We need an air conditioner that hangs in the door of an outdoor telecom or battery cabinet. Our customers keep losing batteries and radios to summer heat. They want the cabinet air held near 35 °C with anything from -40 to 55 °C outside. Plan on 4,000 a year, with factory cost under €320. It should move at least 1.3 kW with 35 °C on both sides and 1.2 kW with 55 °C outside. Supply is 220 V, 50 Hz, and it should draw under 650 W at the 35 °C point.

The door is fixed. The cut-out is 454 x 754 mm, with 20 mm of flat land round it on the inside, where the unit bolts on with M6. The side rows are 468 apart, with holes at 0, ±105, ±220 and ±316 from mid-height. The top and bottom rows are 768 apart, with holes at 0, ±105 and ±210 from the middle. From the door's inner face it may stand out 190 mm into the weather and 50 mm into the cabinet, plug included but not its cable. The hinges allow 35 kg. Weather must stay out of the cabinet to IP55, and no 12 mm finger may reach anything that turns or is live. Any water it makes has to end up outside, and ice mustn't block its way. Build it to IEC 60335-1, class I. The site needs RS485 and an alarm contact, and a technician must be able to change fans and electronics without touching the refrigerant.

We're an ordinary cabinet-equipment maker: assembly hall, machining, welding, sheet metal, paint, tube work and a small toolroom. Castings, extrusions, mouldings, rubber, pressings, motors and circuit boards can all come from suppliers nearby.

# The design

**Cooling below the outside temperature**

The cabinet must sit near 35 °C while it is 55 °C outside, so an air-to-air exchanger can't do it. Thermoelectric coolers take about as much power as the heat they move, even with equal temperatures on both sides. For 1.3 kW they would draw about 1.3 kW, against 650 W allowed. That leaves a vapour-compression circuit, with R134a for the hot condition.

A rotary compressor with a 44 mm bore, a 34.9 mm roller and a height of 23 mm sweeps π/4 x (44² - 34.9²) x 23 = 13 cm³ a turn. At 47.5 turns a second, 87% filling and 20 kg/m³ it passes 10.7 g/s. At 146 kJ/kg that is about 1,570 W, or about 1,500 W after the inner fan's heat.

**Two airs in one shallow body**

The body is 450 x 750 mm to pass the cut-out, and 200 mm deep. If the cold half stood above the warm half, with each fan above its coil, the height would be 300 + 225 + 175 + 190 = 890 mm. So the two airs lie back to back with a partition between them.

A straight partition halfway leaves 99 mm on each side, and the compressor measures 102 mm over its welds. Using all the depth the brief allows gives about 225 mm between panels. A straight wall that leaves the compressor its 117 mm then gives the inner fan about 107 mm, in a deeper and heavier case.

I crank the wall instead. It stands upright below z 350, with 117 mm on the warm side for compressor and outer fan. Above that it leans back 9°, which gives 127 mm at the inner fan's axis in a 200 mm body. The condenser needs only 43 mm of fin depth, so it fits behind the leaning part. The wedge in front of it narrows upward as the air leaves through the fins.

Under the evaporator the wall steps forward 45 mm as a shelf for the drip tray, then drops to the floor at y -64. That is just on the weather side of the door gasket, so the drain can fall straight down outside the cabinet.

**Air paths and coils**

Cabinet air enters high, where it is warmest, and leaves low through the evaporator. Outside air enters low and leaves high through the condenser. An axial fan would blow straight at the partition. A backward-curved wheel throws its air sideways, and the inner fan is only 63 mm deep with its motor. The wheels are 190 mm across on the cold side and 225 mm on the warm side, bought with external-rotor motors.

I estimate 400 m³/h inside, cooled by about 12 K, and 730 m³/h outside, warmed by about 9 K. Each wheel overlaps its inlet ring by 2 mm with a 2.9 mm gap.

Each coil has two rows of 8 mm copper tube in 175 aluminium fins at 2 mm pitch. That gives about 2.4 m² of fin in the evaporator and 4.1 m² in the condenser. The 650 W limit asks for the large condenser, since it keeps the condensing pressure down. Shaft power is then 1.1 N m x 298 rad/s = 328 W for the compressor and about 90 W for the fans. At roughly 80% motor efficiency in the compressor and 55% in the fans, the total is about 570 W.

I prove the circuit at 40 bar, well over the pressure switch's 26 bar. The expanded coil tube, 8.3 x 0.29 mm, then carries 4 x 8.0 / (2 x 0.29) = 55 MPa, against a strength of about 220 MPa for annealed copper. The compressor's flat lid is the tighter place. With 4.5 mm I estimate 226 MPa there at proof, close to the yield of its steel, so I specify 6 mm. That gives 226 x (4.5 / 6)² = 127 MPa. At 3 x 26 = 78 bar, which the trade asks the shell to stand without bursting, it gives 248 MPa, a little over yield but well under the steel's strength of about 360 MPa. The supplier must still confirm the 40 bar, and before release he must show the 78 bar on a shell.

**Water that must not freeze in its way out**

A trap, a valve or a level hose would hold water and freeze. The drain is an open 8 mm bore that hangs plumb from the tray through the base pan. A second spout stands 12 mm above the tray's floor with a hose of its own, in case the first blocks. The rim is another 13 mm higher. Rain that enters the warm side leaves through three 6 mm holes in the base pan.

**The case as frame**

A separate frame would add parts and take depth, so the folded case carries everything. Sides, top, cover, rear panel and partition are 0.8 mm galvanised steel. Making them all 1.2 mm would add about 4 kg, so in the case I spend 1.2 mm only on the base pan under the compressor and on the mounting flange. With 30 kg and a 3 g jolt up or down, the ten rivets of the two side flanges see about 88 N each.

The cost aim decides for galvanised sheet with powder coat on the outer pieces, not stainless. It also decides for a bought compressor and bought fans. At 4,000 a year and with likely changes, the sheets are turret-punched and bent on standard tools. That asks for bend radii of one thickness and holes kept clear of bends. Shapes that folding can't give have their own tools: the drawn tray, the inlet rings, the fins, and the moulded bezel, keys and packing caps. Seals and labels are die-cut.

Polyurethane beads close the partition all round. Cover and rear panel squeeze a 1.5 mm gasket to 1 mm, stopped by the heads of the rivet nuts. The grilles are 9.5 mm squares punched in the panels, so they need no separate guards.

**Shaking**

The compressor stands on three hollow rubber mounts, whose steel sleeves catch it only in transport. Its suction and discharge lines run in long loops so that they can follow it. The inner fan's bracket stands on two rails spot-welded across the partition, because the bare sheet would be too soft. The outer fan stands on four legs close to the partition's folds.

**Electrics**

The control box sits in the cold side behind the cover, which has openings for the keypad and both connectors. A 13-pole spring strip takes RS485, the alarm contact and the inputs. Class I earthing rests on one plug pole, so that pole forks into two solder pins, two leads and two lugs. One cracked joint then can't unearth the unit.

**Order of assembly**

1. Expand and braze the coils.
2. Fit rails, liners, tray, coils and pipes to the partition, then rivet on the left side over wet sealant.
3. Set the compressor on the base pan, lower the partition beside it, rivet its foot and braze the last two pipe joints.
4. Screw the core into the pressure switch's valve, which is brazed without it, and the switch onto the valve. Test, evacuate and charge. Then fit the pipe seal, the suction sleeve and the drain hoses, which a torch would spoil.
5. Add the right side, top and flange, and seal the remaining seams.
6. Fit fans, control box and wiring, then the rear panel and cover.

**Check against the brief**

- **Door:** met at nominal sizes. The body has 2 mm all round, about 0.9 mm at the rivet heads above and below. The flange is 484 x 784 mm and reaches 15 mm onto the land, with its 8 mm holes on the door's rows. The tolerances of case, coat and cut-out must still be added up against that 0.9 mm before release.
- **Projection:** met, with 171 of 190 mm outside to the screw heads and 43 of 50 mm inside to the plug.
- **Mass:** met on estimate. The pieces add up to about 29 kg packed, against 35 kg allowed, and 29 kg is what I specify.
- **Cooling:** to be tested. I expect about 1,500 W at 35 °C and 1,300 W with 55 °C outside, after the inner fan's heat.
- **Input:** to be tested, with 570 W expected.
- **Fingers:** met at the grilles, 9.5 mm against 12 mm. The rubber plug in the right side comes out by hand, but an 80 mm finger meets only pipes, the pressure switch and low-voltage leads there. The compressor's covered terminals lie over 170 mm from the hole, and the outer fan lies further.
- **IP55:** to be tested. The drain mouths rely on the seal above them to turn a jet back into the tray, so the hose test must cover them.
- **-40 to 55 °C and ice:** missed in the cold, otherwise to be tested. There is no heater, so an idle cabinet falls far below 35 °C. Before release the cold side needs one with a thermal cut-out, sized from the cabinet's heat loss, and it adds cost. In the cold the control board must cycle the outer fan to hold up the condensing pressure, but that control isn't in the model yet. Both drains lead the water outside the door, and must still be run in frost.
- **IEC 60335-1:** to be tested, including 0.1 ohm of earth resistance on every unit.
- **RS485 and alarm:** to be tested. The terminals are there, but the board's circuits for them are still to be designed.
- **Service:** met for fans, boards, capacitors and the pressure switch. The cover gives the electronics and inner fan. The outer fan comes off at four screws, a cable tie and a sealed plug behind the rear panel. Changing a brazed-in pressure switch would open the circuit, so it is screwed on a self-closing valve stem. From behind, the condenser's bends and the case's lip leave only 9 mm beside it. The spanners therefore go in through a 50 mm hole in the right side, outside the door, which a rubber plug closes. The screwed joint is one more that can leak, so the leak test must cover it, in the works and after each change of the switch.
- **Cost:** not costed, so €320 isn't shown. Parts, labour and tooling must be priced for 4,000 a year before release. Standard sheet tooling, galvanised steel and bought rotating units serve it.

The main weak spot is vibration. The fans turn at 40 Hz and the compressor at 47.5 Hz. I estimate that the outer fan rocks at about 44 Hz and that the control box rings somewhere from 28 to 46 Hz. That puts the outer fan between the two speeds, so its bracket or the partition under it must be stiffened before tooling is released, until the fan rocks well above 47.5 Hz. By then both must also be knocked at rest and watched in the first unit's run-up, and the box's carrier must be stiffened too if the box rings near either speed. The model still has the unstiffened mounts for the outer fan and control box, and it has no heater.

design.py (build123d, millimetres) builds the pieces and their assembly, and ends with product, the parts list, where each made piece names the folder of its shop programs. Its other words: bodies: what moves as one, the first standing still; joins: how the copies of a body hold; joints: a tree, each at 0 in the pose drawn; after: joints that move first; loose: taken away before the rest moves; stops: copies that meet at the end of a range; followers: pushed along until they touch; springs: their two ends; order: each copy with the way it comes from, and how far; show: about six seconds of the product at work; along: threaded on before the wire is fixed; in_place: wound, tied or threaded where it sits; yearly: how many are made in a year; spec: the ratings, loads, sizes and flows of such a product; drives: what moves each axis; tools: tool points with their payload; harnesses: wires and cables with their ends, holds and runs, cut to length; fills: oil, gas, sand, potting or vacuum in a vessel, not drawn. Part 1 of 5:

FILE: design.py
import math

from build123d import *


# Body
WIDTH, HEIGHT, DEPTH = 450, 750, 200  # over all that passes the door's cut-out, the rear panel's returns too
BOTTOM = 35  # the body's underside, on the floor of its packing cap
TOP, MID = BOTTOM + HEIGHT, BOTTOM + HEIGHT / 2
T_DRAWN, T, T_CLINCH, T_HEAVY, T_BRACKET = 0.6, 0.8, 1, 1.2, 1.5  # sheet gauges; each bend's inner radius is one thickness
LIP, TAB = 19.5, 18  # return lips of the case; flanges of the inner sheets
EDGE = 9  # from the body's edges to screws and rivets
SEAM, BEAD = 0.5, 3  # gap between neighbouring flanges; leg of the sealant over it
GASKET_T, NUT_HEAD_T = 1.5, 1  # the panels squeeze their gaskets down to the heads of the rivet nuts
REAR_PLAY = 0.7  # each side, between the case and the rear panel's returns, for coats and bends
CASE_W = WIDTH - 2 * (T + REAR_PLAY)  # over the two sides
SIDE, FRONT, REAR = CASE_W / 2, -DEPTH / 2, DEPTH / 2
LIP_Y, REAR_LIP_Y = FRONT + T + NUT_HEAD_T, REAR - T - NUT_HEAD_T
STRIP_FACE, STRIP_RETURN, REAR_RETURN = 18.5, 11, 8
ROOF_BEAD, DAB = (4, 0.8), 10  # sealant over the roof's two laps, and over a rivet's tail
PANEL_SCREW_Z, PANEL_SCREW_X = (87, MID, 715), 153
PAN_RIVET_Y = (-55, -11, 70)
RIB_W, RIB_H, RIB_R = 8, 3, 3  # one tool embosses the ribs of base pan and partition
BASE_RIBS, BASE_RIB_PITCH, BASE_RIB_L, BASE_RIB_Y = 7, 60, 114, 22
RAIN_HOLE, RAIN_AT = 6, (30, 20)

# Fastenings
M2_CLEAR, M3_CLEAR, M4_CLEAR, RIVET_HOLE, GROMMET_HOLE = 2.2, 3.2, 4.5, 3.3, 16
M4_WIDE, RIVET_WIDE = 5, 4.2  # under the heads of screws and rivets whose holes lie across bends
NUT_HOLE, NUT_HEAD, NUT_NECK, NUT_DEPTH = 6, 9, 1.2, 9  # closed rivet nuts M4, as set
CLINCH, CLINCH_SHANK = {3: (4.2, 6.3, 1.5), 4: (5.4, 7.9, 2), 5: (6.4, 8.7, 2)}, 0.9  # self-clinching nuts by their thread: hole, body, height
WASHER_T = 0.8
SEALING_WASHER = (10, 4.3, 1.7)  # under the screws that pass the partition; its rubber is squeezed from 1.2 to 0.9

# Mounting flange
FLANGE, FLANGE_Y, FLANGE_LEG = 17, -70, 20
FLANGE_HOLE, FLANGE_HOLE_OUT = 8, 9
FLANGE_HOLE_Z = (-316, -220, -105, 0, 105, 220, 316)
FLANGE_HOLE_X = (-210, -105, 0, 105, 210)
FLANGE_RIVET_Y = -79
FLANGE_RIVETS = ((FLANGE_RIVET_Y, -298), (-83, -255), (FLANGE_RIVET_Y, 0), (-83, 255), (FLANGE_RIVET_Y, 298))
FLANGE_RIVET_X = (-190, -95, 0, 95, 190)
FLANGE_CORNER, DOOR_GAP = 4, 2  # chamfer of the frame's corners; from the body to the door's cut-out of 454 x 754
FLANGE_GASKET_T, FLANGE_GASKET_HOLE = 3, 4  # the door bolts are tightened until it is 2 thick; its holes close round them

# Grilles
MESH, MESH_PITCH = 9.5, 11.5
RETURN_ROWS = (6, 8, 10, 12, 12, 12)  # squares in each row, from the rim to the middle
SUPPLY_AT, SUPPLY_ROWS = (-16, 223), (30,) * 7
INTAKE_ROWS = (6, 10, 12, 14, 14, 16, 16, 16)
EXHAUST_ROWS = (30,) * 13
PEG_D, PEG_H, RING_PEG, TRAY_PEGS = 5, 0.4, (-23, 600), ((-45, 133), (58, 133))  # half-sheared in the cover

# Partition; places on it are measured along the sheet from the knee, upward
LEAN, KNEE_Y, KNEE_Z = 9, -19, 350
SIN, COS, TAN = (f(math.radians(LEAN)) for f in (math.sin, math.cos, math.tan))
WALL_TOP_Y = KNEE_Y + (TOP - T - KNEE_Z) * TAN
WALL_RIVETS, WALL_FLANGE_END = (17, 212, 385), 415
SHELF_Z, SHELF_RIVET_Y, SHELF_FLANGE = 108, -41.5, 38
FLOOR_Z = BOTTOM + T_HEAVY
APRON_Y, APRON_FLANGE, APRON_NOTCH = -64, (60, 88), 3.5  # from the shelf down to the floor, outside the door's gasket
WALL_TOP_RIVET_X = (-150, 0, 150)
WALL_RIBS, WALL_RIB_PITCH, WALL_RIB_L, WALL_RIB_START = 7, 40, 330, 160
RAIL_L, RAIL_HEEL, RAIL_TOE, RAIL_LEG = 430, 14, 9, 20  # an angle across the partition under each foot of the inner fan
WET_SEAM = (APRON_FLANGE[0], KNEE_Z + WALL_FLANGE_END * COS)  # between these heights the sides are bedded on the partition's flanges
LINER_T, LINER_GAP = 3, 1
PIPE_SLOT, PIPE_SEAL = (30, 30), (38, 46, 3)

# Coils: two staggered rows of copper tube in collared aluminium fins
TUBE, TUBE_WALL, BEND_WALL, TUBE_PITCH = 8, 0.3, 0.4, 25  # coil tube bursts at about 150 bar
ROW_PITCH = TUBE_PITCH * math.sin(math.radians(60))
FIN_T, FIN_PITCH = 0.15, 2
FIN_HOLE, EXPANDED, CHEEK_COLLAR = 8.2, 8.3, 1.5  # the tubes slide into the collars of fins and cheeks, and a mandrel then widens them
PACK, PACKS = 50, 7
COIL_X, COIL_LENGTH = -191, PACK * PACKS
EVAPORATOR_Y, EVAPORATOR_Z, EVAPORATOR_TUBES, EVAPORATOR_LEAN = -54, 133, 7, 6  # its foot stands back, over the middle of the tray
CONDENSER_Y, CONDENSER_Z, CONDENSER_TUBES = 74, 460, 12
HAIRPIN_OUT, BELL_START, BELL, BELL_TAPER, BRAZE_GAP = 5, 5, 8, 2, 0.1
BELL_D = TUBE + BRAZE_GAP + 2 * TUBE_WALL
BEND_LEG = 14
CHEEK_SCREW = 10  # from the fins' end to the screws
COIL_SEAL = (COIL_LENGTH + 2 * T_CLINCH, 47, 4)

# Fans: backward-curved wheels on external-rotor motors
INNER_FAN_AT, INNER_WHEEL, WHEEL_H = (-94, 646), 190, 63
INNER_THROAT, INNER_FLARE, INNER_RING_H, INNER_RING_D, INNER_RING_PCD = 124, 10, 14, 180, 160
OUTER_FAN_AT, OUTER_WHEEL = (-90, 258), 225
OUTER_THROAT, OUTER_FLARE, OUTER_RING_H, OUTER_RING_D, OUTER_RING_PCD = 150, 17, 20, 222, 208
RING_OVERLAP, RING_GAP = 2, 3.5
BLADES, MOTOR_PCD, FAN_BEARING_Z, FAN_RPM = 7, 58, 5, 2400
FAN_BEARING, FAN_FLANGE, FAN_CUP_FLOOR = (22, 8, 7), (76, 10), 4  # bearings 608
FAN_TUBE, FAN_CUP, FAN_UPPER_BEARING = (28, 22), (88, 29), 14  # their heights grow by the length of the pack
FAN_PACK_D, FAN_PACK_Z, INNER_PACK, OUTER_PACK = 68, 17.5, 18, 32
OUTER_WHEEL_Z = OUTER_PACK - INNER_PACK  # on the longer motor the wheel sits further out
FAN_SLOTS, FAN_BARS, FAN_END_TURNS = (16, 54, 10, 9.5), (22, 72, 2, 7.5), (51, 14, 6)
FAN_SHOULDER, FAN_SHAFT_END, FAN_CIRCLIP = 12, 2, (11, 7.6, 0.8)
FAN_LEAD_OUT, FAN_LEAD_HOLE, BRACKET_HOLE = 17, 5, 44
WHEEL_T, WHEEL_BACK, WHEEL_NECK, WHEEL_HUB = 2, 12, 12, 16
BRACKET_W, BRACKET_SEAT, BRACKET_SCREWS, FOOT = 80, 84, 60, 24
INNER_FEET, OUTER_FEET = (180, 380), (24, -208)
OUTER_BRACKET_W, OUTER_SCREWS, OUTER_LEG = 140, 120, 30  # on four legs, whose screws a driver reaches past the wheel

# Rotary compressor, heights from the underside of its foot
COMPRESSOR_X, COMPRESSOR_Y, COMPRESSOR_RPM = 90, 40, 2850
SHELL_D, SHELL_T, SHELL_H, SHELL_CAP = 100, 2.7, 235, 20
SHELL_DISH, SHELL_SUMP = (80, 12), 6  # crown and knuckle radii of its bottom, which hangs through the foot
LID_T, LID_KNUCKLE = 6, 16  # its top has a flat crown for the terminal
FOOT_PCD, FOOT_T, FOOT_HOLE = 140, 3, 16
MOUNT_SEAT, MOUNT_H, MOUNT_WASHER_T = 14, 22, 1.5
MOUNT_BORE, MOUNT_HOLLOW = 11, (16, 9, 2)  # on hollow feet the compressor twists at about 20 Hz, far under its 47.5 pulses a second
MOUNT_SLEEVE, MOUNT_SLEEVE_H = 8, 24  # sleeve and washer stand 1.5 and 2 clear of the rubber, and only catch it in transport
MOUNT_STUD, MOUNT_CLEAR = 5, 5.3  # flush clinch studs M5 take sheet from 1 mm
BORE, ROLLER, THROW, CYLINDER_Z, CYLINDER_H = 44, 34.9, 4.5, 45, 23  # sweeps 13 cm3 a turn
SHAFT, ECCENTRIC, OIL_FILM = 16, 26, 0.06
VANE_ANGLE, VANE_L, VANE_T, VANE_NOTCH, SPRING_SEAT = -25, 18, 3.2, 4, 47.1  # the spring bears on the shell
VANE_TIP = ROLLER / 2 - THROW
SPRING_START = VANE_TIP + VANE_L - VANE_NOTCH
PLATE_D, PLATE_T, HUB_D, PUMP_BOLT, PUMP_BOLT_L, PUMP_BOLT_PCD = 68, 8, 26, 5, 16, 58
PORT_AT, PORT_D, REED_L, REED_W, REED_T, REED_LIFT, REED_STOP_T, REED_RIVET = (20, -6.5), 6, 16, 6, 0.3, 1.5, 1.5, 3
MUFFLER_H, MUFFLER_T, MUFFLER_WELL, MUFFLER_GAP = 10, 1, 11, 1
SHAFT_FOOT, OIL_BORE, OIL_HOLE, OIL_HOLE_Z, PADDLE = -38, 8, 2.5, (-15, 0, 15), (0.8, 45)  # from the cylinder's middle
MOTOR_Z, MOTOR_H, MOTOR_BORE, AIR_GAP = 115, 80, 54, 0.5
STATOR_SLOTS, SLOT_MOUTH, END_TURNS = (24, 63, 7.5, 6.3), 2, (68, 14, 22)
CAGE_PCD, END_RING = 44, (8, 10)
CAGE_BARS = (18, CAGE_PCD, 7.5, 5.5)
WEIGHT_D, LOWER_WEIGHT_H, UPPER_WEIGHT_H = (30, 52), 12.5, 3.5  # brass half rings: 965 and 270 g mm against the crank's 705
WEIGHT_PEG, WEIGHT_PEG_HEAD = 4, (6, 1.5)
ACCUMULATOR_OUT, ACCUMULATOR_D, ACCUMULATOR_Z, ACCUMULATOR_H, ACCUMULATOR_T, BAFFLE_Z = 78, 48, 95, 120, 1.2, 102
ACCUMULATOR_DISH, OIL_RETURN, OIL_RETURN_Z = (40, 10), 1.2, 8
STUB, SOCKET, LEAD_IN, CHARGE_OUT = 20, 10, 0.7, 16
TERMINAL_TURN, TERMINAL_AT, TERMINAL_PCD, TERMINAL_PIN_H = 90, (-24, -12), 13.5, 17  # the leads leave on the side away from the fan
TERMINAL_STUD_AT, SHELL_EARTH_AT, TERMINAL_COVER_R, TERMINAL_COVER_H = (-34, 8), (8, -29), 43, 30
TERMINAL_COVER_T, TERMINAL_COVER_FLAT, TERMINAL_STUD_L = 1.5, 7, 39
TERMINAL_BOSS, TERMINAL_GASKET_T, TERMINAL_SQUEEZE = (24, 3), 2, 0.6
TERMINAL_NOTCH, TERMINAL_LEAD_BORE, TERMINAL_LEAD_UP = (18, 24), 2.3, 7  # the three bores close on silicone wires of 2.5
PROTECTOR_AT, PROTECTOR_D, PROTECTOR_H, PROTECTOR_TAGS, PROTECTOR_SLOT = (-19, 24), 18, 12, 10, (2, 14, 1.5)

# Pipework
LINE_WALL, LINE_R = 0.6, 16
SUCTION, SUCTION_WALL, SUCTION_R, SLEEVE_T = 10, 0.6, 20, 6
CAPILLARY, CAPILLARY_BORE, CAPILLARY_R, CAPILLARY_PITCH, CAPILLARY_TURNS = 2.6, 1.4, 36.5, 3, 3.25  # 910 long, it passes about 11 g/s from 13 bar
CAPILLARY_BEND, MASTIC = 10, (8, 2)
CAPILLARY_TIES, TIE, TIE_HEAD = (180, 15), (2.5, 1), (3.5, 4.5, 4.5)  # degrees along the first turn: held there, the coil rings only above 55 Hz; strap and head
TIE_SPANS = [int(CAPILLARY_TURNS - angle / 360) * CAPILLARY_PITCH for angle in CAPILLARY_TIES]
SUCTION_X = COMPRESSOR_X + ACCUMULATOR_OUT + 2 * SUCTION_R
SUCTION_LOOP, DISCHARGE_LOOP, DISCHARGE_LOOP_X, RISER_X = (130, 330), (230, 375), 145, 195  # lowest and highest runs of the loops that take up shaking
DRIER_D, DRIER_L = 20, 80
TEE_STOP, TEE_WALL = 6, 0.8  # from the tee's middle to the floors of its sockets
LIQUID_L = SUCTION_X - TEE_STOP - (COIL_X + COIL_LENGTH + BELL_START)
BAND, BAND_T, BAND_REACH, BAND_HOLE, CUSHION_T, BAND_WASHER_T = 12, 0.8, 15.5, 5.3, 1.5, 1  # the drier's rubber-lined clip
STAY_W, STAY_STEP, STAY_RIVET_Z = 18, 40, (67, 92)  # its stay, from the clip upward
REDUCER_L, REDUCER_CHAMFER, REDUCER_BORE = 22, 0.5, 2.5
CHARGE, CHARGE_WALL, CHARGE_L, CHARGE_PINCH = 6, 0.7, 90, 12
SWITCH_STEM, SWITCH_STEM_L, SWITCH_H = 6, 10, 46
FLARE, FLARE_START, FLARE_END = 11.1, 14, 24  # thread 1/4 SAE that carries the switch, in heights from the stem's foot
SWITCH_HOLE, SWITCH_HOLE_UP, SWITCH_PLUG_T = 50, 32, 1.5  # in the right side, for the spanners
PROBE, PROBE_L, WELL, WELL_WALL, WELL_L = 5, 25, 6, 0.4, 20
WELL_START, WELL_TUBE = 3, 19  # along the suction line; the condenser's tube that carries the other well

# Condensate
TRAY, TRAY_CORNER, TRAY_R, TRAY_PAD_T = (434, 78, 26), 14, 5, 2  # it reaches 20 past the edge from which the fins drip
TRAY_Y, TRAY_FLOOR, TRAY_RIM = KNEE_Y - TRAY[1] / 2, SHELF_Z + TRAY_PAD_T + T_DRAWN, SHELF_Z + TRAY_PAD_T + TRAY[2]
TRAY_PLAY, CHEEK_LIFT = 1, 4  # the cheeks stand in the tray and locate it; water passes under them
TRAY_SEAL, TRAY_STRIP, TRAY_STRIP_Z = (COIL_LENGTH, 24, 4), (400, 10, 2.5), 123
DRAIN_X, DRAIN_Y = (-90, -30), -34  # drain and overflow open under the tray's seal, which turns a jet from below back into the tray
SPOUT, SPOUT_WALL, SPOUT_L, SPOUT_GRIP = 10, 1, 18, 0.5
OVERFLOW_H = 12  # over the tray's floor; it passes 50 l/h before the water reaches the rim, and the coil sheds 2.3 at most
HOSE, HOSE_BORE, HOSE_LAP, HOSE_FLARE = 12, 8, 12, 4
HOSE_CUFF = math.sqrt(SPOUT ** 2 + HOSE ** 2 - HOSE_BORE ** 2)  # where it is stretched over the spout
OUTLET_D, OUTLET_COLLAR, HOSE_DRIP = 12.5, 2, 1  # collared holes in the base pan, on the weather's side of the door; the hoses' ends stand out as drip edges

# Control box and what it carries
BOX_AT, BOX_W, BOX_H, BOX_D = (137, 591), 130, 332, 55
BOX_Y = FRONT + T + BOX_D  # the inside of its floor
CARRIER_X, CARRIER_Z, CARRIER_W, CARRIER_SEAT, CARRIER_FEET, CARRIER_SCREWS, BOX_SCREW_PITCH = 135, 605, 50, 180, (125, INNER_FEET[1]), 28, 150
PILLAR_AT = ((127, 745), (98, 579.5), (187.5, 579.5))
BOARD_T, BOARD_R = 1.6, 2
CONTROL_AT, CONTROL_SIZE, CONTROL_LIFT = (137, 595), (118, 142), 25
CONTROL_HOLES, PILLAR_CLEAR = ((-54, -66), (54, -66), (-54, 66), (54, 66), (6, -23)), 11
KEYPAD_AT, KEYPAD_WINDOW = (124, 701.5), (71, 70)
DISPLAY_SIZE, DISPLAY_HOLES, DISPLAY_LIFT = (92, 68), (82, 52), 45
BEZEL, BEZEL_H, BEZEL_WALL, OVERLAY, FILM_T = (68, 67), 10, 2, 62, 0.2
LCD_UP, LCD_WINDOW, LCD = 16, (42, 16.5), (50, 21, 7.5)
KEY_D, KEY_PITCH, KEY_DOWN, KEY_TRAVEL, BUTTON_D, BUTTON_H = 7, 11, 11.5, 0.25, 3.5, 9.5
KEY_FOOT, KEY_COLLAR_D, KEY_FILLET, KEY_PLAY = 6.2, 9.6, 0.5, 0.4  # the collar behind the bezel; the play round the key and over the collar
KEY_SOCKET, KEY_RIB, KEY_CRUSH = 3.8, 0.8, 0.1  # three ribs in its socket are crushed on the switch's button
KEY_AT = [(i * KEY_PITCH, j * KEY_PITCH - KEY_DOWN) for i, j in ((-2, 0), (-1, 0), (0, 0), (1, 0), (2, 0), (0, 1), (0, -1))]
POWER_AT, POWER_PLUG, POWER_HEADER_H, POWER_PITCH = (153, 594), (33.5, 19, 15), 24, 7.62  # pluggable terminal, 7.62 pitch
POWER_PIN_HOLE, PE_LEAD_HOLE, PE_LEAD_AT, PE_LEAD_PITCH = 1.6, 2.15, (162.5, 580), 6
PE_LEAD_DAB = (12, -38, -4.5)  # silicone holds the two earth leads under the board, and keeps the shaking from their joints
PLUG_SCREWS, PLUG_FLANGE, PLUG_NOSE, PLUG_ENTRY, PLUG_ENTRY_UP = ((-14, -4), (14, -4)), 5, 9, (6, 6.5), 3.5
POWER_PIN, CONTACT_T = 1.5, 0.6
POWER_HEADER_W, PLUG_NOSE_W, PLUG_PLAY, PLUG_KEY = 14, 10, 0.15, 3  # nose and pocket have their upper corners cut off, so that the plug enters one way only
POWER_ROW, POWER_YOKE, EARTH_FIRST = 5.08, (1.8, 1.5), 1.5  # each pole forks into two solder pins; the earth's meets the plug first
HEADER_SCREWS, HEADER_THREAD = ((-14, 3), (14, 3)), 7  # through the board, so that no pull on the cable reaches the solder
SIGNAL_AT, SIGNAL, SIGNAL_POLES, SIGNAL_PITCH = (135, 556), (67, 15, 29), 13, 5  # spring terminal, 5.0 pitch
RUN_CAPACITOR, RUN_CAPACITOR_AT, RUN_CAPACITOR_TAGS = (40, 70), (-70, 450), (16, 7)
FAN_CAPACITOR_SIZES, FAN_CAPACITOR_AT, FAN_CAPACITOR_TAGS = ((28, 37, 17), (30, 38, 20)), ((157, 704), (134, 499)), (22, 6)  # inner, outer
FAN_CAPACITOR_EAR, FAN_CAPACITOR_EAR_T = 6, 2.5  # from the case to the screw
CLIP_W, CLIP_T, CLIP_REACH, CLIP_HOLE, CLIP_SLIT = 10, 1.2, 10.5, 4.4, 0.02

# Wiring
TAG, SMALL_TAG = (6.3, 0.8, 8), (4.8, 0.5, 7)  # push-on tags to IEC 61210
STUD_FOOT, STUD_RUNOUT, STUD_L, LUG_T = 1, 2, 12, 0.8
BRIDGE = (18, 4, 3)  # lanced from the box, for a cable tie
ANCHOR, ANCHOR_T, ANCHOR_REACH, ANCHOR_LOOP, ANCHOR_SLOT = (19, 9.5, 5), 2, 10, 4, (5.5, 1.6)
MAINS_BORE, LEAD_BORE, SENSOR_BORE, PROBE_BORE = 7.5, 4.5, 3.5, 3  # of the slit grommets
SLEEVE_GRIP = 0.4  # by which they close on the sleeves
TRUNK_Y, PROBE_Y, PROBE_LEAD_Z = -82, -60, 736
COMPRESSOR_FORK = (140, 16, 340)  # where the sleeve of the compressor's leads ends
FAN_PLUG = (5, -9, 315)  # the sealed pair at which the outer fan comes off

RATING_LABEL, CODE_LABEL = ((42, 670), (66, 132)), ((78, 614), (15, 20))
OVAL_LABEL, WARNING_LABEL = ((39.5, 586.5), (48, 29)), ((117, 588), (25, 36))

# Packing
CAP, CAP_Y, CAP_RIM, CAP_NOTCH, CAP_R = (518, 258), 5, 34, 332, 6
CAP_SLOT, CAP_SLOT_Y, CAP_RELIEF = 32, (-74, 36), 10
CAP_CORE, CAP_CORE_PITCH = (128, 176, 24), 146  # three pockets leave a rim and two ribs to cushion the case
STRAP_X, STRAP_W, STRAP_T = (-200, 172), 13, 0.6

UP, DOWN = (Align.CENTER, Align.CENTER, Align.MIN), (Align.CENTER, Align.CENTER, Align.MAX)
BOTH, BACK = (-1, 1), Rot(180, 0, 0)


# Places. A fastener's place lies under its head, with z toward the head.

def facing_front(x, z, y=FRONT):
    return Plane((x, y, z), x_dir=(1, 0, 0), z_dir=(0, -1, 0)).location


def facing_rear(x, z, y=REAR):
    return Plane((x, y, z), x_dir=(-1, 0, 0), z_dir=(0, 1, 0)).location


def facing_side(way, x, y, z):
    return Plane((x, y, z), x_dir=(0, way, 0), z_dir=(way, 0, 0)).location


def on_wall(x, along, warm=False):
    """A place on the partition's cold or warm face."""
    place = facing_front(x, KNEE_Z, KNEE_Y) * Rot(-LEAN if along > 0 else 0, 0, 0) * Pos(0, along)
    return place * Pos(0, 0, -T) * Rot(0, 180, 0) if warm else place


def on_frame(x, along):
    """A place on the cold face, or on the rail that lies there."""
    return on_wall(x, along) * Pos(0, 0, T if along in INNER_FEET else 0)


def raised(places, by):
    return [place * Pos(0, 0, by) for place in places]


def behind(places, by):
    """The same places on a face that lies so far below them, and looks the other way."""
    return [place * BACK for place in raised(places, -by)]


def circle_of(centre, diameter, count, start=0):
    return [centre * Rot(0, 0, start + k * 360 / count) * Pos(diameter / 2, 0) for k in range(count)]


def tag_face(size):
    """The middle of a fan capacitor's left face."""
    return facing_side(-1, -size[0] / 2, 0, size[2] / 2)


def fan_bearings(pack):
    return FAN_BEARING_Z, FAN_UPPER_BEARING + pack


def tubes(count, from_top):
    """A coil's tubes in the order in which the refrigerant passes them, against the air."""
    front = [(-ROW_PITCH / 2, (k + 0.75) * TUBE_PITCH) for k in reversed(range(count))]
    back = [(ROW_PITCH / 2, (k + 0.25) * TUBE_PITCH) for k in range(count)]
    return front + back if from_top else back + front


def pairs(coil, run, z):
    """A place on the first of each two tubes, with x toward the second."""
    return [coil * Plane((*a, z), x_dir=Vector(b) - Vector(a), z_dir=(0, 0, 1)).location for a, b in zip(run[::2], run[1::2])]


BASE, ROOF = Pos(0, 0, BOTTOM), Pos(0, 0, TOP) * Rot(0, 180, 0)
LEFT, RIGHT = Pos(-SIDE, 0, MID), Pos(SIDE, 0, MID)
EDGES = [LEFT * Rot(0, 180, 0), RIGHT]
COVER, REAR_PANEL = facing_front(0, MID), facing_rear(0, MID)
PARTITION = Pos(0, KNEE_Y, KNEE_Z)
LOWER_RAIL, UPPER_RAIL = (on_wall(0, along) for along in INNER_FEET)

STRIP_HOLES = [facing_front(s * (SIDE - EDGE), z) for s in BOTH for z in PANEL_SCREW_Z]
END_HOLES = [facing_front(s * PANEL_SCREW_X, z) for z in (BOTTOM + EDGE, TOP - EDGE) for s in BOTH]
PILLAR_HOLES = [facing_front(*at) for at in PILLAR_AT]
REAR_SIDE_HOLES = [facing_rear(s * (SIDE - EDGE), z) for s in BOTH for z in PANEL_SCREW_Z]
REAR_END_HOLES = [facing_rear(s * PANEL_SCREW_X, z) for z in (BOTTOM + EDGE, TOP - EDGE) for s in BOTH]
SIDE_NUTS, BASE_NUTS, ROOF_NUTS = (raised(holes, FRONT - LIP_Y) for holes in (STRIP_HOLES + REAR_SIDE_HOLES, END_HOLES[:2] + REAR_END_HOLES[:2], END_HOLES[2:] + REAR_END_HOLES[2:]))
PANEL_WASHERS = raised(STRIP_HOLES, T) + END_HOLES + PILLAR_HOLES + REAR_SIDE_HOLES + REAR_END_HOLES

BASE_RIVETS = [facing_side(s, s * SIDE, y, BOTTOM + EDGE) for s in BOTH for y in PAN_RIVET_Y]
ROOF_RIVETS = [facing_side(s, s * SIDE, y, TOP - EDGE) for s in BOTH for y in PAN_RIVET_Y]
WALL_RIVET_AT = [tuple((on_wall(0, along) * Pos(0, 0, -TAB / 2)).position)[1:] for along in WALL_RIVETS] + [(SHELF_RIVET_Y, SHELF_Z - TAB / 2)]
WALL_SIDE_RIVETS = [facing_side(s, s * SIDE, y, z) for s in BOTH for y, z in WALL_RIVET_AT]
WALL_TOP_RIVETS = [Pos(x, WALL_TOP_Y + TAB / 2, TOP) for x in WALL_TOP_RIVET_X]
WALL_FOOT_RIVETS = [Pos(x, APRON_Y + TAB / 2, BOTTOM) * BACK for x in WALL_TOP_RIVET_X]
SIDE_FLANGE_RIVETS = [facing_side(s, s * (SIDE + T_HEAVY), y, MID + z) for s in BOTH for y, z in FLANGE_RIVETS]
BASE_FLANGE_RIVETS, ROOF_FLANGE_RIVETS = ([pan * Pos(x, FLANGE_RIVET_Y, -T_HEAVY) * BACK for x in FLANGE_RIVET_X] for pan in (BASE, ROOF))
DOOR_BOLTS = ([facing_front(s * (WIDTH / 2 + FLANGE_HOLE_OUT), MID + z, FLANGE_Y) for s in BOTH for z in FLANGE_HOLE_Z]
              + [facing_front(x, MID + s * (HEIGHT / 2 + FLANGE_HOLE_OUT), FLANGE_Y) for s in BOTH for x in FLANGE_HOLE_X])
COVER_GASKET, REAR_GASKET, FLANGE_GASKET = facing_front(0, MID, LIP_Y), facing_rear(0, MID, REAR_LIP_Y), facing_rear(0, MID, FLANGE_Y + T_HEAVY)

INNER_RING, OUTER_RING = facing_rear(*INNER_FAN_AT, FRONT + T), facing_front(*OUTER_FAN_AT, REAR - T)
INNER_FAN = facing_front(*INNER_FAN_AT, FRONT + T + INNER_RING_H - RING_OVERLAP + WHEEL_H)
OUTER_FAN = facing_rear(*OUTER_FAN_AT, REAR - T - OUTER_RING_H + RING_OVERLAP - WHEEL_H - OUTER_WHEEL_Z)
FAN_LEAD, FAN_GROOVE = Pos(0, -FAN_LEAD_OUT) * BACK, Pos(0, 0, FAN_BEARING_Z) * BACK
INNER_RING_RIVETS = circle_of(facing_front(*INNER_FAN_AT), INNER_RING_PCD, 4)
OUTER_RING_RIVETS = circle_of(facing_rear(*OUTER_FAN_AT), OUTER_RING_PCD, 4, 45)
INNER_MOTOR_SCREWS, OUTER_MOTOR_SCREWS = (circle_of(fan * Pos(0, 0, -T_BRACKET) * BACK, MOTOR_PCD, 4, 45) for fan in (INNER_FAN, OUTER_FAN))
INNER_FOOT_HOLES = [on_frame(INNER_FAN_AT[0] + s * BRACKET_SCREWS / 2, along) for along in INNER_FEET for s in BOTH]
OUTER_FOOT_HOLES = [on_wall(OUTER_FAN_AT[0] + s * OUTER_SCREWS / 2, along, True) for along in OUTER_FEET for s in BOTH]
INNER_FOOT_SEATS, OUTER_FOOT_SEATS = raised(INNER_FOOT_HOLES, NUT_HEAD_T), raised(OUTER_FOOT_HOLES, NUT_HEAD_T)

EVAPORATOR_FOOT, CONDENSER = facing_side(1, COIL_X, EVAPORATOR_Y, EVAPORATOR_Z), facing_side(1, COIL_X, CONDENSER_Y, CONDENSER_Z)
EVAPORATOR = EVAPORATOR_FOOT * Rot(0, 0, EVAPORATOR_LEAN)
EVAPORATOR_H, CONDENSER_H = EVAPORATOR_TUBES * TUBE_PITCH, CONDENSER_TUBES * TUBE_PITCH
EVAPORATOR_TOP = EVAPORATOR * Pos(0, EVAPORATOR_H, COIL_LENGTH / 2) * Rot(-90, 0, 0) * Rot(0, 0, -90)
COIL_END = Pos(0, 0, COIL_LENGTH)
COIL_MIDDLE = COIL_X + COIL_LENGTH / 2
EVAPORATOR_RUN, CONDENSER_RUN = tubes(EVAPORATOR_TUBES, True), tubes(CONDENSER_TUBES, False)
EVAPORATOR_IN, EVAPORATOR_OUT, CONDENSER_IN, CONDENSER_OUT = ((coil * COIL_END * Pos(*run[k], BELL_START)).position
                                                              for coil, run in ((EVAPORATOR, EVAPORATOR_RUN), (CONDENSER, CONDENSER_RUN)) for k in (0, -1))
HAIRPINS = pairs(EVAPORATOR, EVAPORATOR_RUN, 0) + pairs(CONDENSER, CONDENSER_RUN, 0)
RETURN_BENDS = pairs(EVAPORATOR * COIL_END, EVAPORATOR_RUN[1:], BELL_START) + pairs(CONDENSER * COIL_END, CONDENSER_RUN[1:], BELL_START)
CHEEK_SCREW_X = [COIL_MIDDLE + s * (COIL_LENGTH / 2 + CHEEK_SCREW) for s in BOTH]
EVAPORATOR_SCREWS = [on_wall(x, along, True) for x in CHEEK_SCREW_X for along in (-195, -60)]
CONDENSER_SCREWS = [on_wall(x, along) for x in CHEEK_SCREW_X for along in (160, 360)]
COIL_SEALS = [EVAPORATOR_TOP * Pos(0, FRONT + T + COIL_SEAL[1] / 2 - EVAPORATOR_TOP.position.Y),
              *[Pos(COIL_MIDDLE, REAR - T - COIL_SEAL[1] / 2, CONDENSER_Z + z) for z in (-COIL_SEAL[2], CONDENSER_H)]]
UNDER_COIL = EVAPORATOR_TOP * Pos(0, KNEE_Y - T - TRAY_SEAL[1] / 2 - EVAPORATOR_Y, -EVAPORATOR_H - TRAY_SEAL[2])
PASSAGE_Z = (EVAPORATOR_IN.Z + EVAPORATOR_OUT.Z) / 2
PASSAGE = facing_front(SIDE - 2 * T - PIPE_SEAL[0] / 2, PASSAGE_Z, KNEE_Y)
UPPER_LINER, LOWER_LINER = on_wall(0, LINER_T), on_wall(COIL_MIDDLE, -LINER_T)

MOUNTS = circle_of(Pos(COMPRESSOR_X, COMPRESSOR_Y, FLOOR_Z), FOOT_PCD, 3, -90)
COMPRESSOR = Pos(COMPRESSOR_X, COMPRESSOR_Y, FLOOR_Z + MOUNT_SEAT)
PUMP = COMPRESSOR * Pos(0, 0, CYLINDER_Z + CYLINDER_H / 2) * Rot(0, 0, VANE_ANGLE)
MAIN_BEARING, LOWER_BEARING = raised([PUMP, PUMP * BACK], CYLINDER_H / 2)
VALVE = MAIN_BEARING * Pos(*PORT_AT, PLATE_T)
PUMP_BOLTS = [bolt for plate, grip in ((MAIN_BEARING, PLATE_T + MUFFLER_T), (LOWER_BEARING, PLATE_T)) for bolt in circle_of(plate * Pos(0, 0, grip), PUMP_BOLT_PCD, 4, 45)]
MOTOR, ACCUMULATOR = COMPRESSOR * Pos(0, 0, MOTOR_Z) * Rot(0, 0, VANE_ANGLE), COMPRESSOR * Pos(ACCUMULATOR_OUT, 0, ACCUMULATOR_Z)
LOWER_WEIGHT, UPPER_WEIGHT = Pos(0, 0, -END_RING[1]) * BACK, Pos(0, 0, MOTOR_H + END_RING[1]) * Rot(0, 0, 180)  # against the crank, and with it
WEIGHT_PEGS = circle_of(Pos(), CAGE_PCD, 4, -45)[:2]
SHELL_TOP = Pos(0, 0, SHELL_H) * Rot(0, 0, TERMINAL_TURN)
TERMINAL = COMPRESSOR * SHELL_TOP
TERMINAL_PINS = [Pos(place.position) for place in circle_of(Pos(*TERMINAL_AT), TERMINAL_PCD, 3, 90)]  # common, run, start
PROTECTOR, TERMINAL_WASHER = TERMINAL * Pos(*PROTECTOR_AT), TERMINAL * Pos(*TERMINAL_STUD_AT, TERMINAL_COVER_H)
COMMON, RUN, START = raised(TERMINAL_PINS, TERMINAL_PIN_H - TAG[2] / 2)
TERMINAL_LEADS = [facing_front(x, z, -math.sqrt(TERMINAL_COVER_R ** 2 - x ** 2))
                  for x, _, z in (RUN.position, START.position, COMMON.position + (0, 0, TERMINAL_LEAD_UP))]  # run, start, live
DISCHARGE_PORT = COMPRESSOR * Pos(0, 0, SHELL_H + STUB - SOCKET)
SUCTION_PORT = ACCUMULATOR * Pos(0, 0, ACCUMULATOR_H + STUB - SOCKET)
CHARGE_PORT = SUCTION_PORT * Pos(0, CHARGE_OUT)
TEE = Pos(SUCTION_X, CONDENSER_OUT.Y, CONDENSER_OUT.Z)
DRIER = TEE * Pos(0, 0, SOCKET - TEE_STOP - LIQUID_L - DRIER_L)
DRIER_STAY = DRIER * facing_side(1, -DRIER_D / 2 - CUSHION_T - BAND_T, -BAND_REACH, DRIER_L / 2)
STAY_WASHER = DRIER_STAY * Pos(0, 0, 2 * BAND_T + CLIP_SLIT)
STAY_RISE = DRIER_STAY.position.X - (COIL_X + COIL_LENGTH + T_CLINCH)
STAY_RIVETS = [DRIER_STAY * Pos(0, z, T_HEAVY - STAY_RISE) for z in STAY_RIVET_Z]
LIQUID_LINES = [facing_side(1, *CONDENSER_OUT), DRIER * Pos(0, 0, DRIER_L - SOCKET)]
CAPILLARY_COIL = facing_side(1, SUCTION_X, CONDENSER_OUT.Y - CAPILLARY_R, EVAPORATOR_IN.Z + CAPILLARY_R) * BACK
CAPILLARY_LEG, CAPILLARY_X = DRIER.position.Z + SOCKET - CAPILLARY_COIL.position.Z, SUCTION_X - CAPILLARY_PITCH * CAPILLARY_TURNS
CAPILLARY_WAY = [(CAPILLARY_X, CAPILLARY_COIL.position.Y, EVAPORATOR_IN.Z), (CAPILLARY_X, EVAPORATOR_IN.Y, EVAPORATOR_IN.Z), EVAPORATOR_IN + (REDUCER_L - SOCKET, 0, 0)]
COIL_TIES = [CAPILLARY_COIL * Rot(0, 0, angle) * Pos(CAPILLARY_R, 0, span / 2 + angle / 360 * CAPILLARY_PITCH) for angle, span in zip(CAPILLARY_TIES, TIE_SPANS)]
DISCHARGE_WAY = [DISCHARGE_PORT.position, (COMPRESSOR_X, COMPRESSOR_Y, DISCHARGE_LOOP[1]), (DISCHARGE_LOOP_X, CONDENSER_IN.Y, DISCHARGE_LOOP[1]),
                 (DISCHARGE_LOOP_X, CONDENSER_IN.Y, DISCHARGE_LOOP[0]), (RISER_X, CONDENSER_IN.Y, DISCHARGE_LOOP[0]), (RISER_X, CONDENSER_IN.Y, CONDENSER_IN.Z), CONDENSER_IN]
SUCTION_Y = COMPRESSOR_Y - 2 * SUCTION_R
SUCTION_WAY = [SUCTION_PORT.position, (SUCTION_PORT.position.X, COMPRESSOR_Y, SUCTION_LOOP[1]), (SUCTION_PORT.position.X, SUCTION_Y, SUCTION_LOOP[1]),
               (SUCTION_PORT.position.X, SUCTION_Y, SUCTION_LOOP[0]), (SUCTION_X, SUCTION_Y, SUCTION_LOOP[0]), (SUCTION_X, SUCTION_Y, EVAPORATOR_OUT.Z),
               (SUCTION_X, EVAPORATOR_OUT.Y, EVAPORATOR_OUT.Z), EVAPORATOR_OUT]
SLEEVE_WAY = [Vector(SUCTION_WAY[2]) - (0, 0, SUCTION_R + SLEEVE_T), *SUCTION_WAY[3:5], Vector(SUCTION_WAY[5]) - (0, 0, SUCTION_R + SLEEVE_T)]
SLEEVE = Pos(SLEEVE_WAY[0])
PRESSURE_SWITCH = TEE * Pos(0, 0, TEE_STOP)  # on the liquid line, which the compressor doesn't shake
SWITCH_PORT = facing_side(1, SIDE, CONDENSER_OUT.Y, PRESSURE_SWITCH.position.Z + SWITCH_HOLE_UP)
WELLS = [facing_side(1, *EVAPORATOR_OUT) * Pos(0, -(SUCTION + WELL) / 2, WELL_START),
         CONDENSER * COIL_END * Pos(*CONDENSER_RUN[WELL_TUBE], BELL_START) * Pos(-(BELL_D + WELL) / 2, 0)]

DRIP_TRAY = Pos(0, TRAY_Y, SHELF_Z + TRAY_PAD_T)
DRAINS, SPOUT_ENDS, OUTLETS = ([Pos(x, DRAIN_Y, z) for x in DRAIN_X] for z in (SHELF_Z, TRAY_FLOOR - SPOUT_L, BOTTOM))
HOSE_DROP = TRAY_FLOOR - SPOUT_L - BOTTOM + HOSE_DRIP

BOX = facing_front(*BOX_AT, BOX_Y)
BOX_LEFT, BOX_RIGHT, BOX_BOTTOM = BOX_AT[0] - BOX_W / 2, BOX_AT[0] + BOX_W / 2, BOX_AT[1] - BOX_H / 2
CARRIER = facing_front(CARRIER_X, CARRIER_Z, BOX_Y + T_CLINCH)
CARRIER_FOOT_HOLES = [on_frame(CARRIER_X + s * CARRIER_SCREWS / 2, along) for along in CARRIER_FEET for s in BOTH]
BOX_SCREWS = [facing_front(CARRIER_X, CARRIER_Z + s * BOX_SCREW_PITCH / 2, BOX_Y) for s in BOTH]
PILLARS = [facing_front(*at, BOX_Y) for at in PILLAR_AT]
CONTROL_BOARD, DISPLAY_BOARD = facing_front(*CONTROL_AT, BOX_Y - CONTROL_LIFT), facing_front(*KEYPAD_AT, BOX_Y - DISPLAY_LIFT)
CONTROL_POSTS = [CONTROL_BOARD * Pos(*at, -CONTROL_LIFT) for at in CONTROL_HOLES]
DISPLAY_POSTS = [DISPLAY_BOARD * Pos(i * DISPLAY_HOLES[0] / 2, j * DISPLAY_HOLES[1] / 2, -DISPLAY_LIFT) for i in BOTH for j in BOTH]
KEYPAD = DISPLAY_BOARD * Pos(0, 0, BOARD_T)
KEYS = [KEYPAD * Pos(*at) for at in KEY_AT]
POWER_HEADER, SIGNAL_STRIP, PE_LEAD = (facing_front(*at, BOX_Y - CONTROL_LIFT - BOARD_T) for at in (POWER_AT, SIGNAL_AT, PE_LEAD_AT))
POWER_POLES = [POWER_HEADER * Pos(k * POWER_PITCH, 0) for k in (-1, 0, 1)]
HEADER_SEATS = behind([POWER_HEADER * Pos(*at) for at in HEADER_SCREWS], BOARD_T)
CAPACITOR_SEAT = facing_side(-1, BOX_RIGHT - T_CLINCH, *RUN_CAPACITOR_AT)
FAN_CAPACITORS = [facing_front(*at, BOX_Y) for at in FAN_CAPACITOR_AT]
RUN_CAPACITOR_FACE = CAPACITOR_SEAT * Pos(0, 0, RUN_CAPACITOR[1])
FAN_CAPACITOR_FACES = [place * tag_face(size) for place, size in zip(FAN_CAPACITORS, FAN_CAPACITOR_SIZES)]
FAN_CAPACITOR_HOLES = [place * Pos(size[0] / 2 + FAN_CAPACITOR_EAR, 0) for place, size in zip(FAN_CAPACITORS, FAN_CAPACITOR_SIZES)]
SENSOR_CLIP = facing_side(-1, BOX_LEFT, PROBE_Y, 685)
SENSOR_CLIP_HOLE = SENSOR_CLIP * Pos(CLIP_REACH, 0)
PROBES = [*WELLS, SENSOR_CLIP * Pos(0, -PROBE_L / 2, CLIP_T + PROBE / 2) * Rot(-90, 0, 0)]
WALL_NUTS, RAIL_NUTS = CARRIER_FOOT_HOLES[:2] + OUTER_FOOT_HOLES, INNER_FOOT_HOLES + CARRIER_FOOT_HOLES[2:]
BOX_NUTS, POST_NUTS = behind([*PILLARS, *FAN_CAPACITOR_HOLES, SENSOR_CLIP_HOLE], T_CLINCH), behind(CONTROL_POSTS + DISPLAY_POSTS, T_CLINCH)
CLINCH_NUTS = [*behind(EVAPORATOR_SCREWS + CONDENSER_SCREWS, T + T_CLINCH), *BOX_NUTS, *behind(BOX_SCREWS, T_CLINCH + T_HEAVY)]
WALL_SCREWS = EVAPORATOR_SCREWS + CONDENSER_SCREWS
FRAME_SCREWS = raised(INNER_FOOT_SEATS + OUTER_FOOT_SEATS, T_BRACKET) + raised(CARRIER_FOOT_HOLES, NUT_HEAD_T + T_HEAVY)
BOX_WASHERS = [*BOX_SCREWS, *raised(FAN_CAPACITOR_HOLES, FAN_CAPACITOR_EAR_T), SENSOR_CLIP_HOLE * Pos(0, 0, 2 * CLIP_T + CLIP_SLIT)]

MAINS_GROMMETS = [Pos(86, TRUNK_Y, BOX_BOTTOM) * BACK, on_wall(50, 40, True)]
LEAD_GROMMETS = [facing_front(97, 700, BOX_Y), facing_front(170, 492, BOX_Y)]  # inner fan, sensors
SENSOR_GROMMET, PROBE_GROMMET = on_wall(195, 95, True), facing_side(-1, BOX_LEFT, PROBE_Y, PROBE_LEAD_Z)
WALL_GROMMETS, BOX_GROMMETS = [MAINS_GROMMETS[1], SENSOR_GROMMET], [MAINS_GROMMETS[0], *LEAD_GROMMETS, PROBE_GROMMET]
UPRIGHT = Rot(0, 0, 90)  # a lead lies along the x axis of its bridge or anchor
BRIDGES = [*[facing_side(1, BOX_LEFT + T_CLINCH, TRUNK_Y, z) * UPRIGHT for z in (582, 470)],
           facing_front(146, PROBE_LEAD_Z, BOX_Y), facing_side(-1, BOX_RIGHT - T_CLINCH, PROBE_Y, 705) * UPRIGHT]
ANCHORS = [on_wall(-35, 295), on_wall(55, 335), on_wall(-22, -105, True), on_wall(5, 20, True) * UPRIGHT, on_wall(170, 60) * UPRIGHT,
           on_wall(182, -15) * UPRIGHT, on_wall(195, 160, True) * UPRIGHT,
           on_wall(COIL_TIES[0].position.X, COIL_TIES[0].position.Z - KNEE_Z, True) * UPRIGHT.inverse()]
ANCHOR_HOLES = [place * Pos(0, ANCHOR_REACH) for place in ANCHORS]
SEALED_TAILS = behind(ANCHOR_HOLES, T) + behind([rivet for rivet in ROOF_RIVETS if rivet.position.Y < WALL_TOP_Y], 2 * T)  # rivets between weather and cabinet
EARTH_STUDS = [facing_front(186, 480, BOX_Y), facing_front(108, 470, BOX_Y), facing_front(122, 729, BOX_Y),  # supply, outdoor motors, inner fan
               facing_side(-1, BOX_LEFT, -62, 450), on_wall(10, 100), facing_rear(10, 440, FRONT + T),  # bonds from the box to partition and cover
               on_wall(-10, -220, True), facing_front(-10, 130, REAR - T),  # from the partition to the rear panel
               on_wall(-140, 100), facing_side(1, T - SIDE, -55, 400),  # from the partition to the left side
               Pos(150, -70, BOX_BOTTOM) * BACK, facing_side(-1, SIDE - T, -65, 365)]  # and from the box to the right side
EARTH_POINTS = [*EARTH_STUDS, TERMINAL * Pos(*SHELL_EARTH_AT)]
LUG_SEATS = raised(EARTH_POINTS, STUD_FOOT + WASHER_T)
EARTH_NUTS = [seat * Pos(0, 0, lugs * LUG_T) for seat, lugs in zip(LUG_SEATS, [2, 2, 1, 2] + [1] * 9)]


# Features that many pieces share

def folded(points, t):
    """The section of folded sheet: points are the corners of one face, and the metal lies to their left."""
    near = [Vector(p) for p in points]
    ways = [(b - a).normalized() for a, b in zip(near, near[1:])]
    lefts = [Vector(-w.Y, w.X) for w in ways]
    far = [p + (a + b) * (t / (1 + a.dot(b))) for p, a, b in zip(near, lefts[:1] + lefts, lefts + lefts[-1:])]
    with BuildSketch() as profile:
        Polygon(*near, *reversed(far), align=None)
        for k in range(1, len(near) - 1):
            inner, outer = (far[k], near[k]) if ways[k - 1].cross(ways[k]).Z > 0 else (near[k], far[k])
            fillet(profile.vertices().sort_by_distance(inner)[0], t)
            fillet(profile.vertices().sort_by_distance(outer)[0], 2 * t)
    return profile.sketch


def channel(start, end, leg, t):
    """A U whose back lies on the x axis, from start to end."""
    return folded([(start, leg), (start, 0), (end, 0), (end, leg)], t)


def pierce(origin, places, d, reach=4):
    """Holes at places of the product, in the piece whose origin is given."""
    with Locations(*[origin.inverse() * place for place in places]):
        Cylinder(d / 2, 2 * reach, mode=Mode.SUBTRACT)


def emboss(places, length, t):
    """Ribs along y, at places on the underside of a sheet."""
    with BuildPart() as rib:
        with BuildSketch():
            RectangleRounded(RIB_W + 2 * RIB_H, length + 2 * RIB_H, RIB_R + RIB_H)
        extrude(amount=RIB_H, taper=45)
    with Locations(*raised(places, t)):
        add(rib.part)
    with Locations(*places):
        add(rib.part, mode=Mode.SUBTRACT)


def lance(origin, places, t):
    """Bridges for cable ties, raised from the face on which the places lie."""
    length, width, h = BRIDGE
    crown = [(-length / 2, 0), (h - length / 2, h), (length / 2 - h, h), (length / 2, 0)]
    with BuildPart() as bridge:
        with BuildSketch(Plane.XZ):
            Polygon(*[(x, z - t) for x, z in crown], *reversed(crown), align=None)
        extrude(amount=width / 2, both=True)
    with Locations(*[origin.inverse() * place for place in places]):
        Box(length, width, t, align=DOWN, mode=Mode.SUBTRACT)
        add(bridge.part)


def tags(face, pitch, size):
    """Two poles of two push-on tags each."""
    with Locations(face), GridLocations(*pitch, 2, 2):
        Box(*size, align=UP)

def grille(centre, rows):
    rows = rows + rows[::-1]
    return [(centre[0] + (i - (n - 1) / 2) * MESH_PITCH, centre[1] + (j - (len(rows) - 1) / 2) * MESH_PITCH) for j, n in enumerate(rows) for i in range(n)]


def on_cover(at):
    return at[0], at[1] - MID


def bent_tube(origin, corners, d, wall, radius):
    """A tube through corners of the product, with square bends of one radius."""
    points = [(origin.inverse() * Pos(Vector(p))).position for p in corners]
    ways = [(b - a).normalized() for a, b in zip(points, points[1:])]
    with BuildPart() as tube:
        with BuildLine() as path:
            last = points[0]
            for corner, before, after in zip(points[1:], ways, ways[1:]):
                if (corner - before * radius - last).length > 0.01:
                    Line(last, corner - before * radius)
                last = corner + after * radius
                TangentArc(corner - before * radius, last, tangent=before)
            Line(last, points[-1])
        with BuildSketch(Plane(points[0], z_dir=ways[0])):
            Circle(d / 2)
            Circle(d / 2 - wall, mode=Mode.SUBTRACT)
        sweep(path=path.wire())
    return tube.part


def ring(outer, inner, height):
    with BuildPart() as part:
        with BuildSketch():
            Circle(outer / 2)
            Circle(inner / 2, mode=Mode.SUBTRACT)
        extrude(amount=height)
    return part.part


def dished(d, low, high, crown, knuckle, flat_top=0):
    """A round vessel with dished ends; flat_top is the knuckle's radius if the upper crown is flat."""
    centre = (crown - knuckle) * math.cos(math.asin((d / 2 - knuckle) / (crown - knuckle)))  # of the crown, past the end of the barrel
    rim = Vector(d / 2 - knuckle, -centre) * (crown / (crown - knuckle)) + (0, crown)
    with BuildPart() as vessel:
        with BuildSketch(Plane.XZ):
            with BuildLine():
                dish = TangentArc((0, low), rim + (0, low), tangent=(1, 0))
                bend = TangentArc(dish @ 1, (d / 2, low + crown - centre), tangent=dish % 1)
                Polyline(bend @ 1, (d / 2, (low + high) / 2), (0, (low + high) / 2), (0, low))
            make_face()
        revolve(axis=Axis.Z)
        if flat_top:
            with Locations((0, 0, high)):
                Cylinder(d / 2, (high - low) / 2, align=DOWN)
            fillet(vessel.edges().group_by(Axis.Z)[-1], flat_top)
        else:
            mirror(about=Plane.XY.offset((low + high) / 2))
    return vessel.part


def pad(length, width, t, radius=1):
    with BuildPart() as part:
        with BuildSketch():
            RectangleRounded(length, width, radius)
        extrude(amount=t)
    return part.part


def p_clip(bore, width, t, reach, hole):
    """Its loop runs along y above the origin, and its screw stands at x = reach."""
    r, bend, end, upper = (bore + t) / 2, 1.5 * t, reach + width / 2, 1.5 * t + CLIP_SLIT  # along the middle of the band
    fall = math.degrees(math.asin((r + t / 2 - upper - bend) / (r + bend)))
    heel = (r + bend) * math.cos(math.radians(fall))
    with BuildPart() as clip:
        with BuildLine(Plane.XZ) as band:
            Line((end, t / 2), (0, t / 2))
            CenterArc((0, r + t / 2), r, -90, -270 - fall)
            CenterArc((heel, upper + bend), bend, 180 - fall, 90 + fall)
            Line((heel, upper), (end, upper))
        with BuildSketch(facing_side(-1, end, 0, t / 2)):
            Rectangle(width, t)
        sweep(path=band.line)
        with Locations((reach, 0)):
            Hole(hole / 2)
    return clip.part


def cable_tie(d, span=0):
    """Drawn round a tube that runs along y, or round a row of them."""
    with BuildPart() as tie:
        with BuildSketch(Plane.XZ):
            for across, mode in ((d + 2 * TIE[1], Mode.ADD), (d, Mode.SUBTRACT)):
                SlotOverall(span + across, across, 90, mode=mode)
        extrude(amount=TIE[0] / 2, both=True)
        with Locations((-(d + TIE[1]) / 2, 0)):
            Box(*TIE_HEAD, align=(Align.MAX, Align.CENTER, Align.CENTER))
    return tie.part


def pack_slots(count, circle, depth, width, open_to=None):
    """The slots of a lamination, between teeth with parallel flanks. A stator's open to the air gap, where the wire goes in."""
    with BuildSketch() as slots:
        with PolarLocations(circle / 2, count):
            Trapezoid(width, depth, 90 - 180 / count, rotation=90)
        if open_to:
            with PolarLocations(open_to / 2, count):
                Rectangle(depth, SLOT_MOUTH)
    return slots.sketch


def winding(slots, end_turns, pack):
    """Main and auxiliary coils in the slots of a pack, laced into one ring at each end."""
    circle, width, height = end_turns
    with BuildPart() as coils:
        with BuildSketch(Plane.XZ) as heads:
            with Locations((circle / 2, pack / 2)), GridLocations(0, pack + height, 1, 2):
                Rectangle(width, height)
            rims = heads.vertices().group_by(Axis.Y)
            fillet(rims[0] + rims[-1], width / 3)
        revolve(axis=Axis.Z)
        extrude(pack_slots(*slots), amount=pack)
    return coils.part


def mirrored(part, plane):
    with BuildPart() as other:
        mirror(part, about=plane)
    return other.part
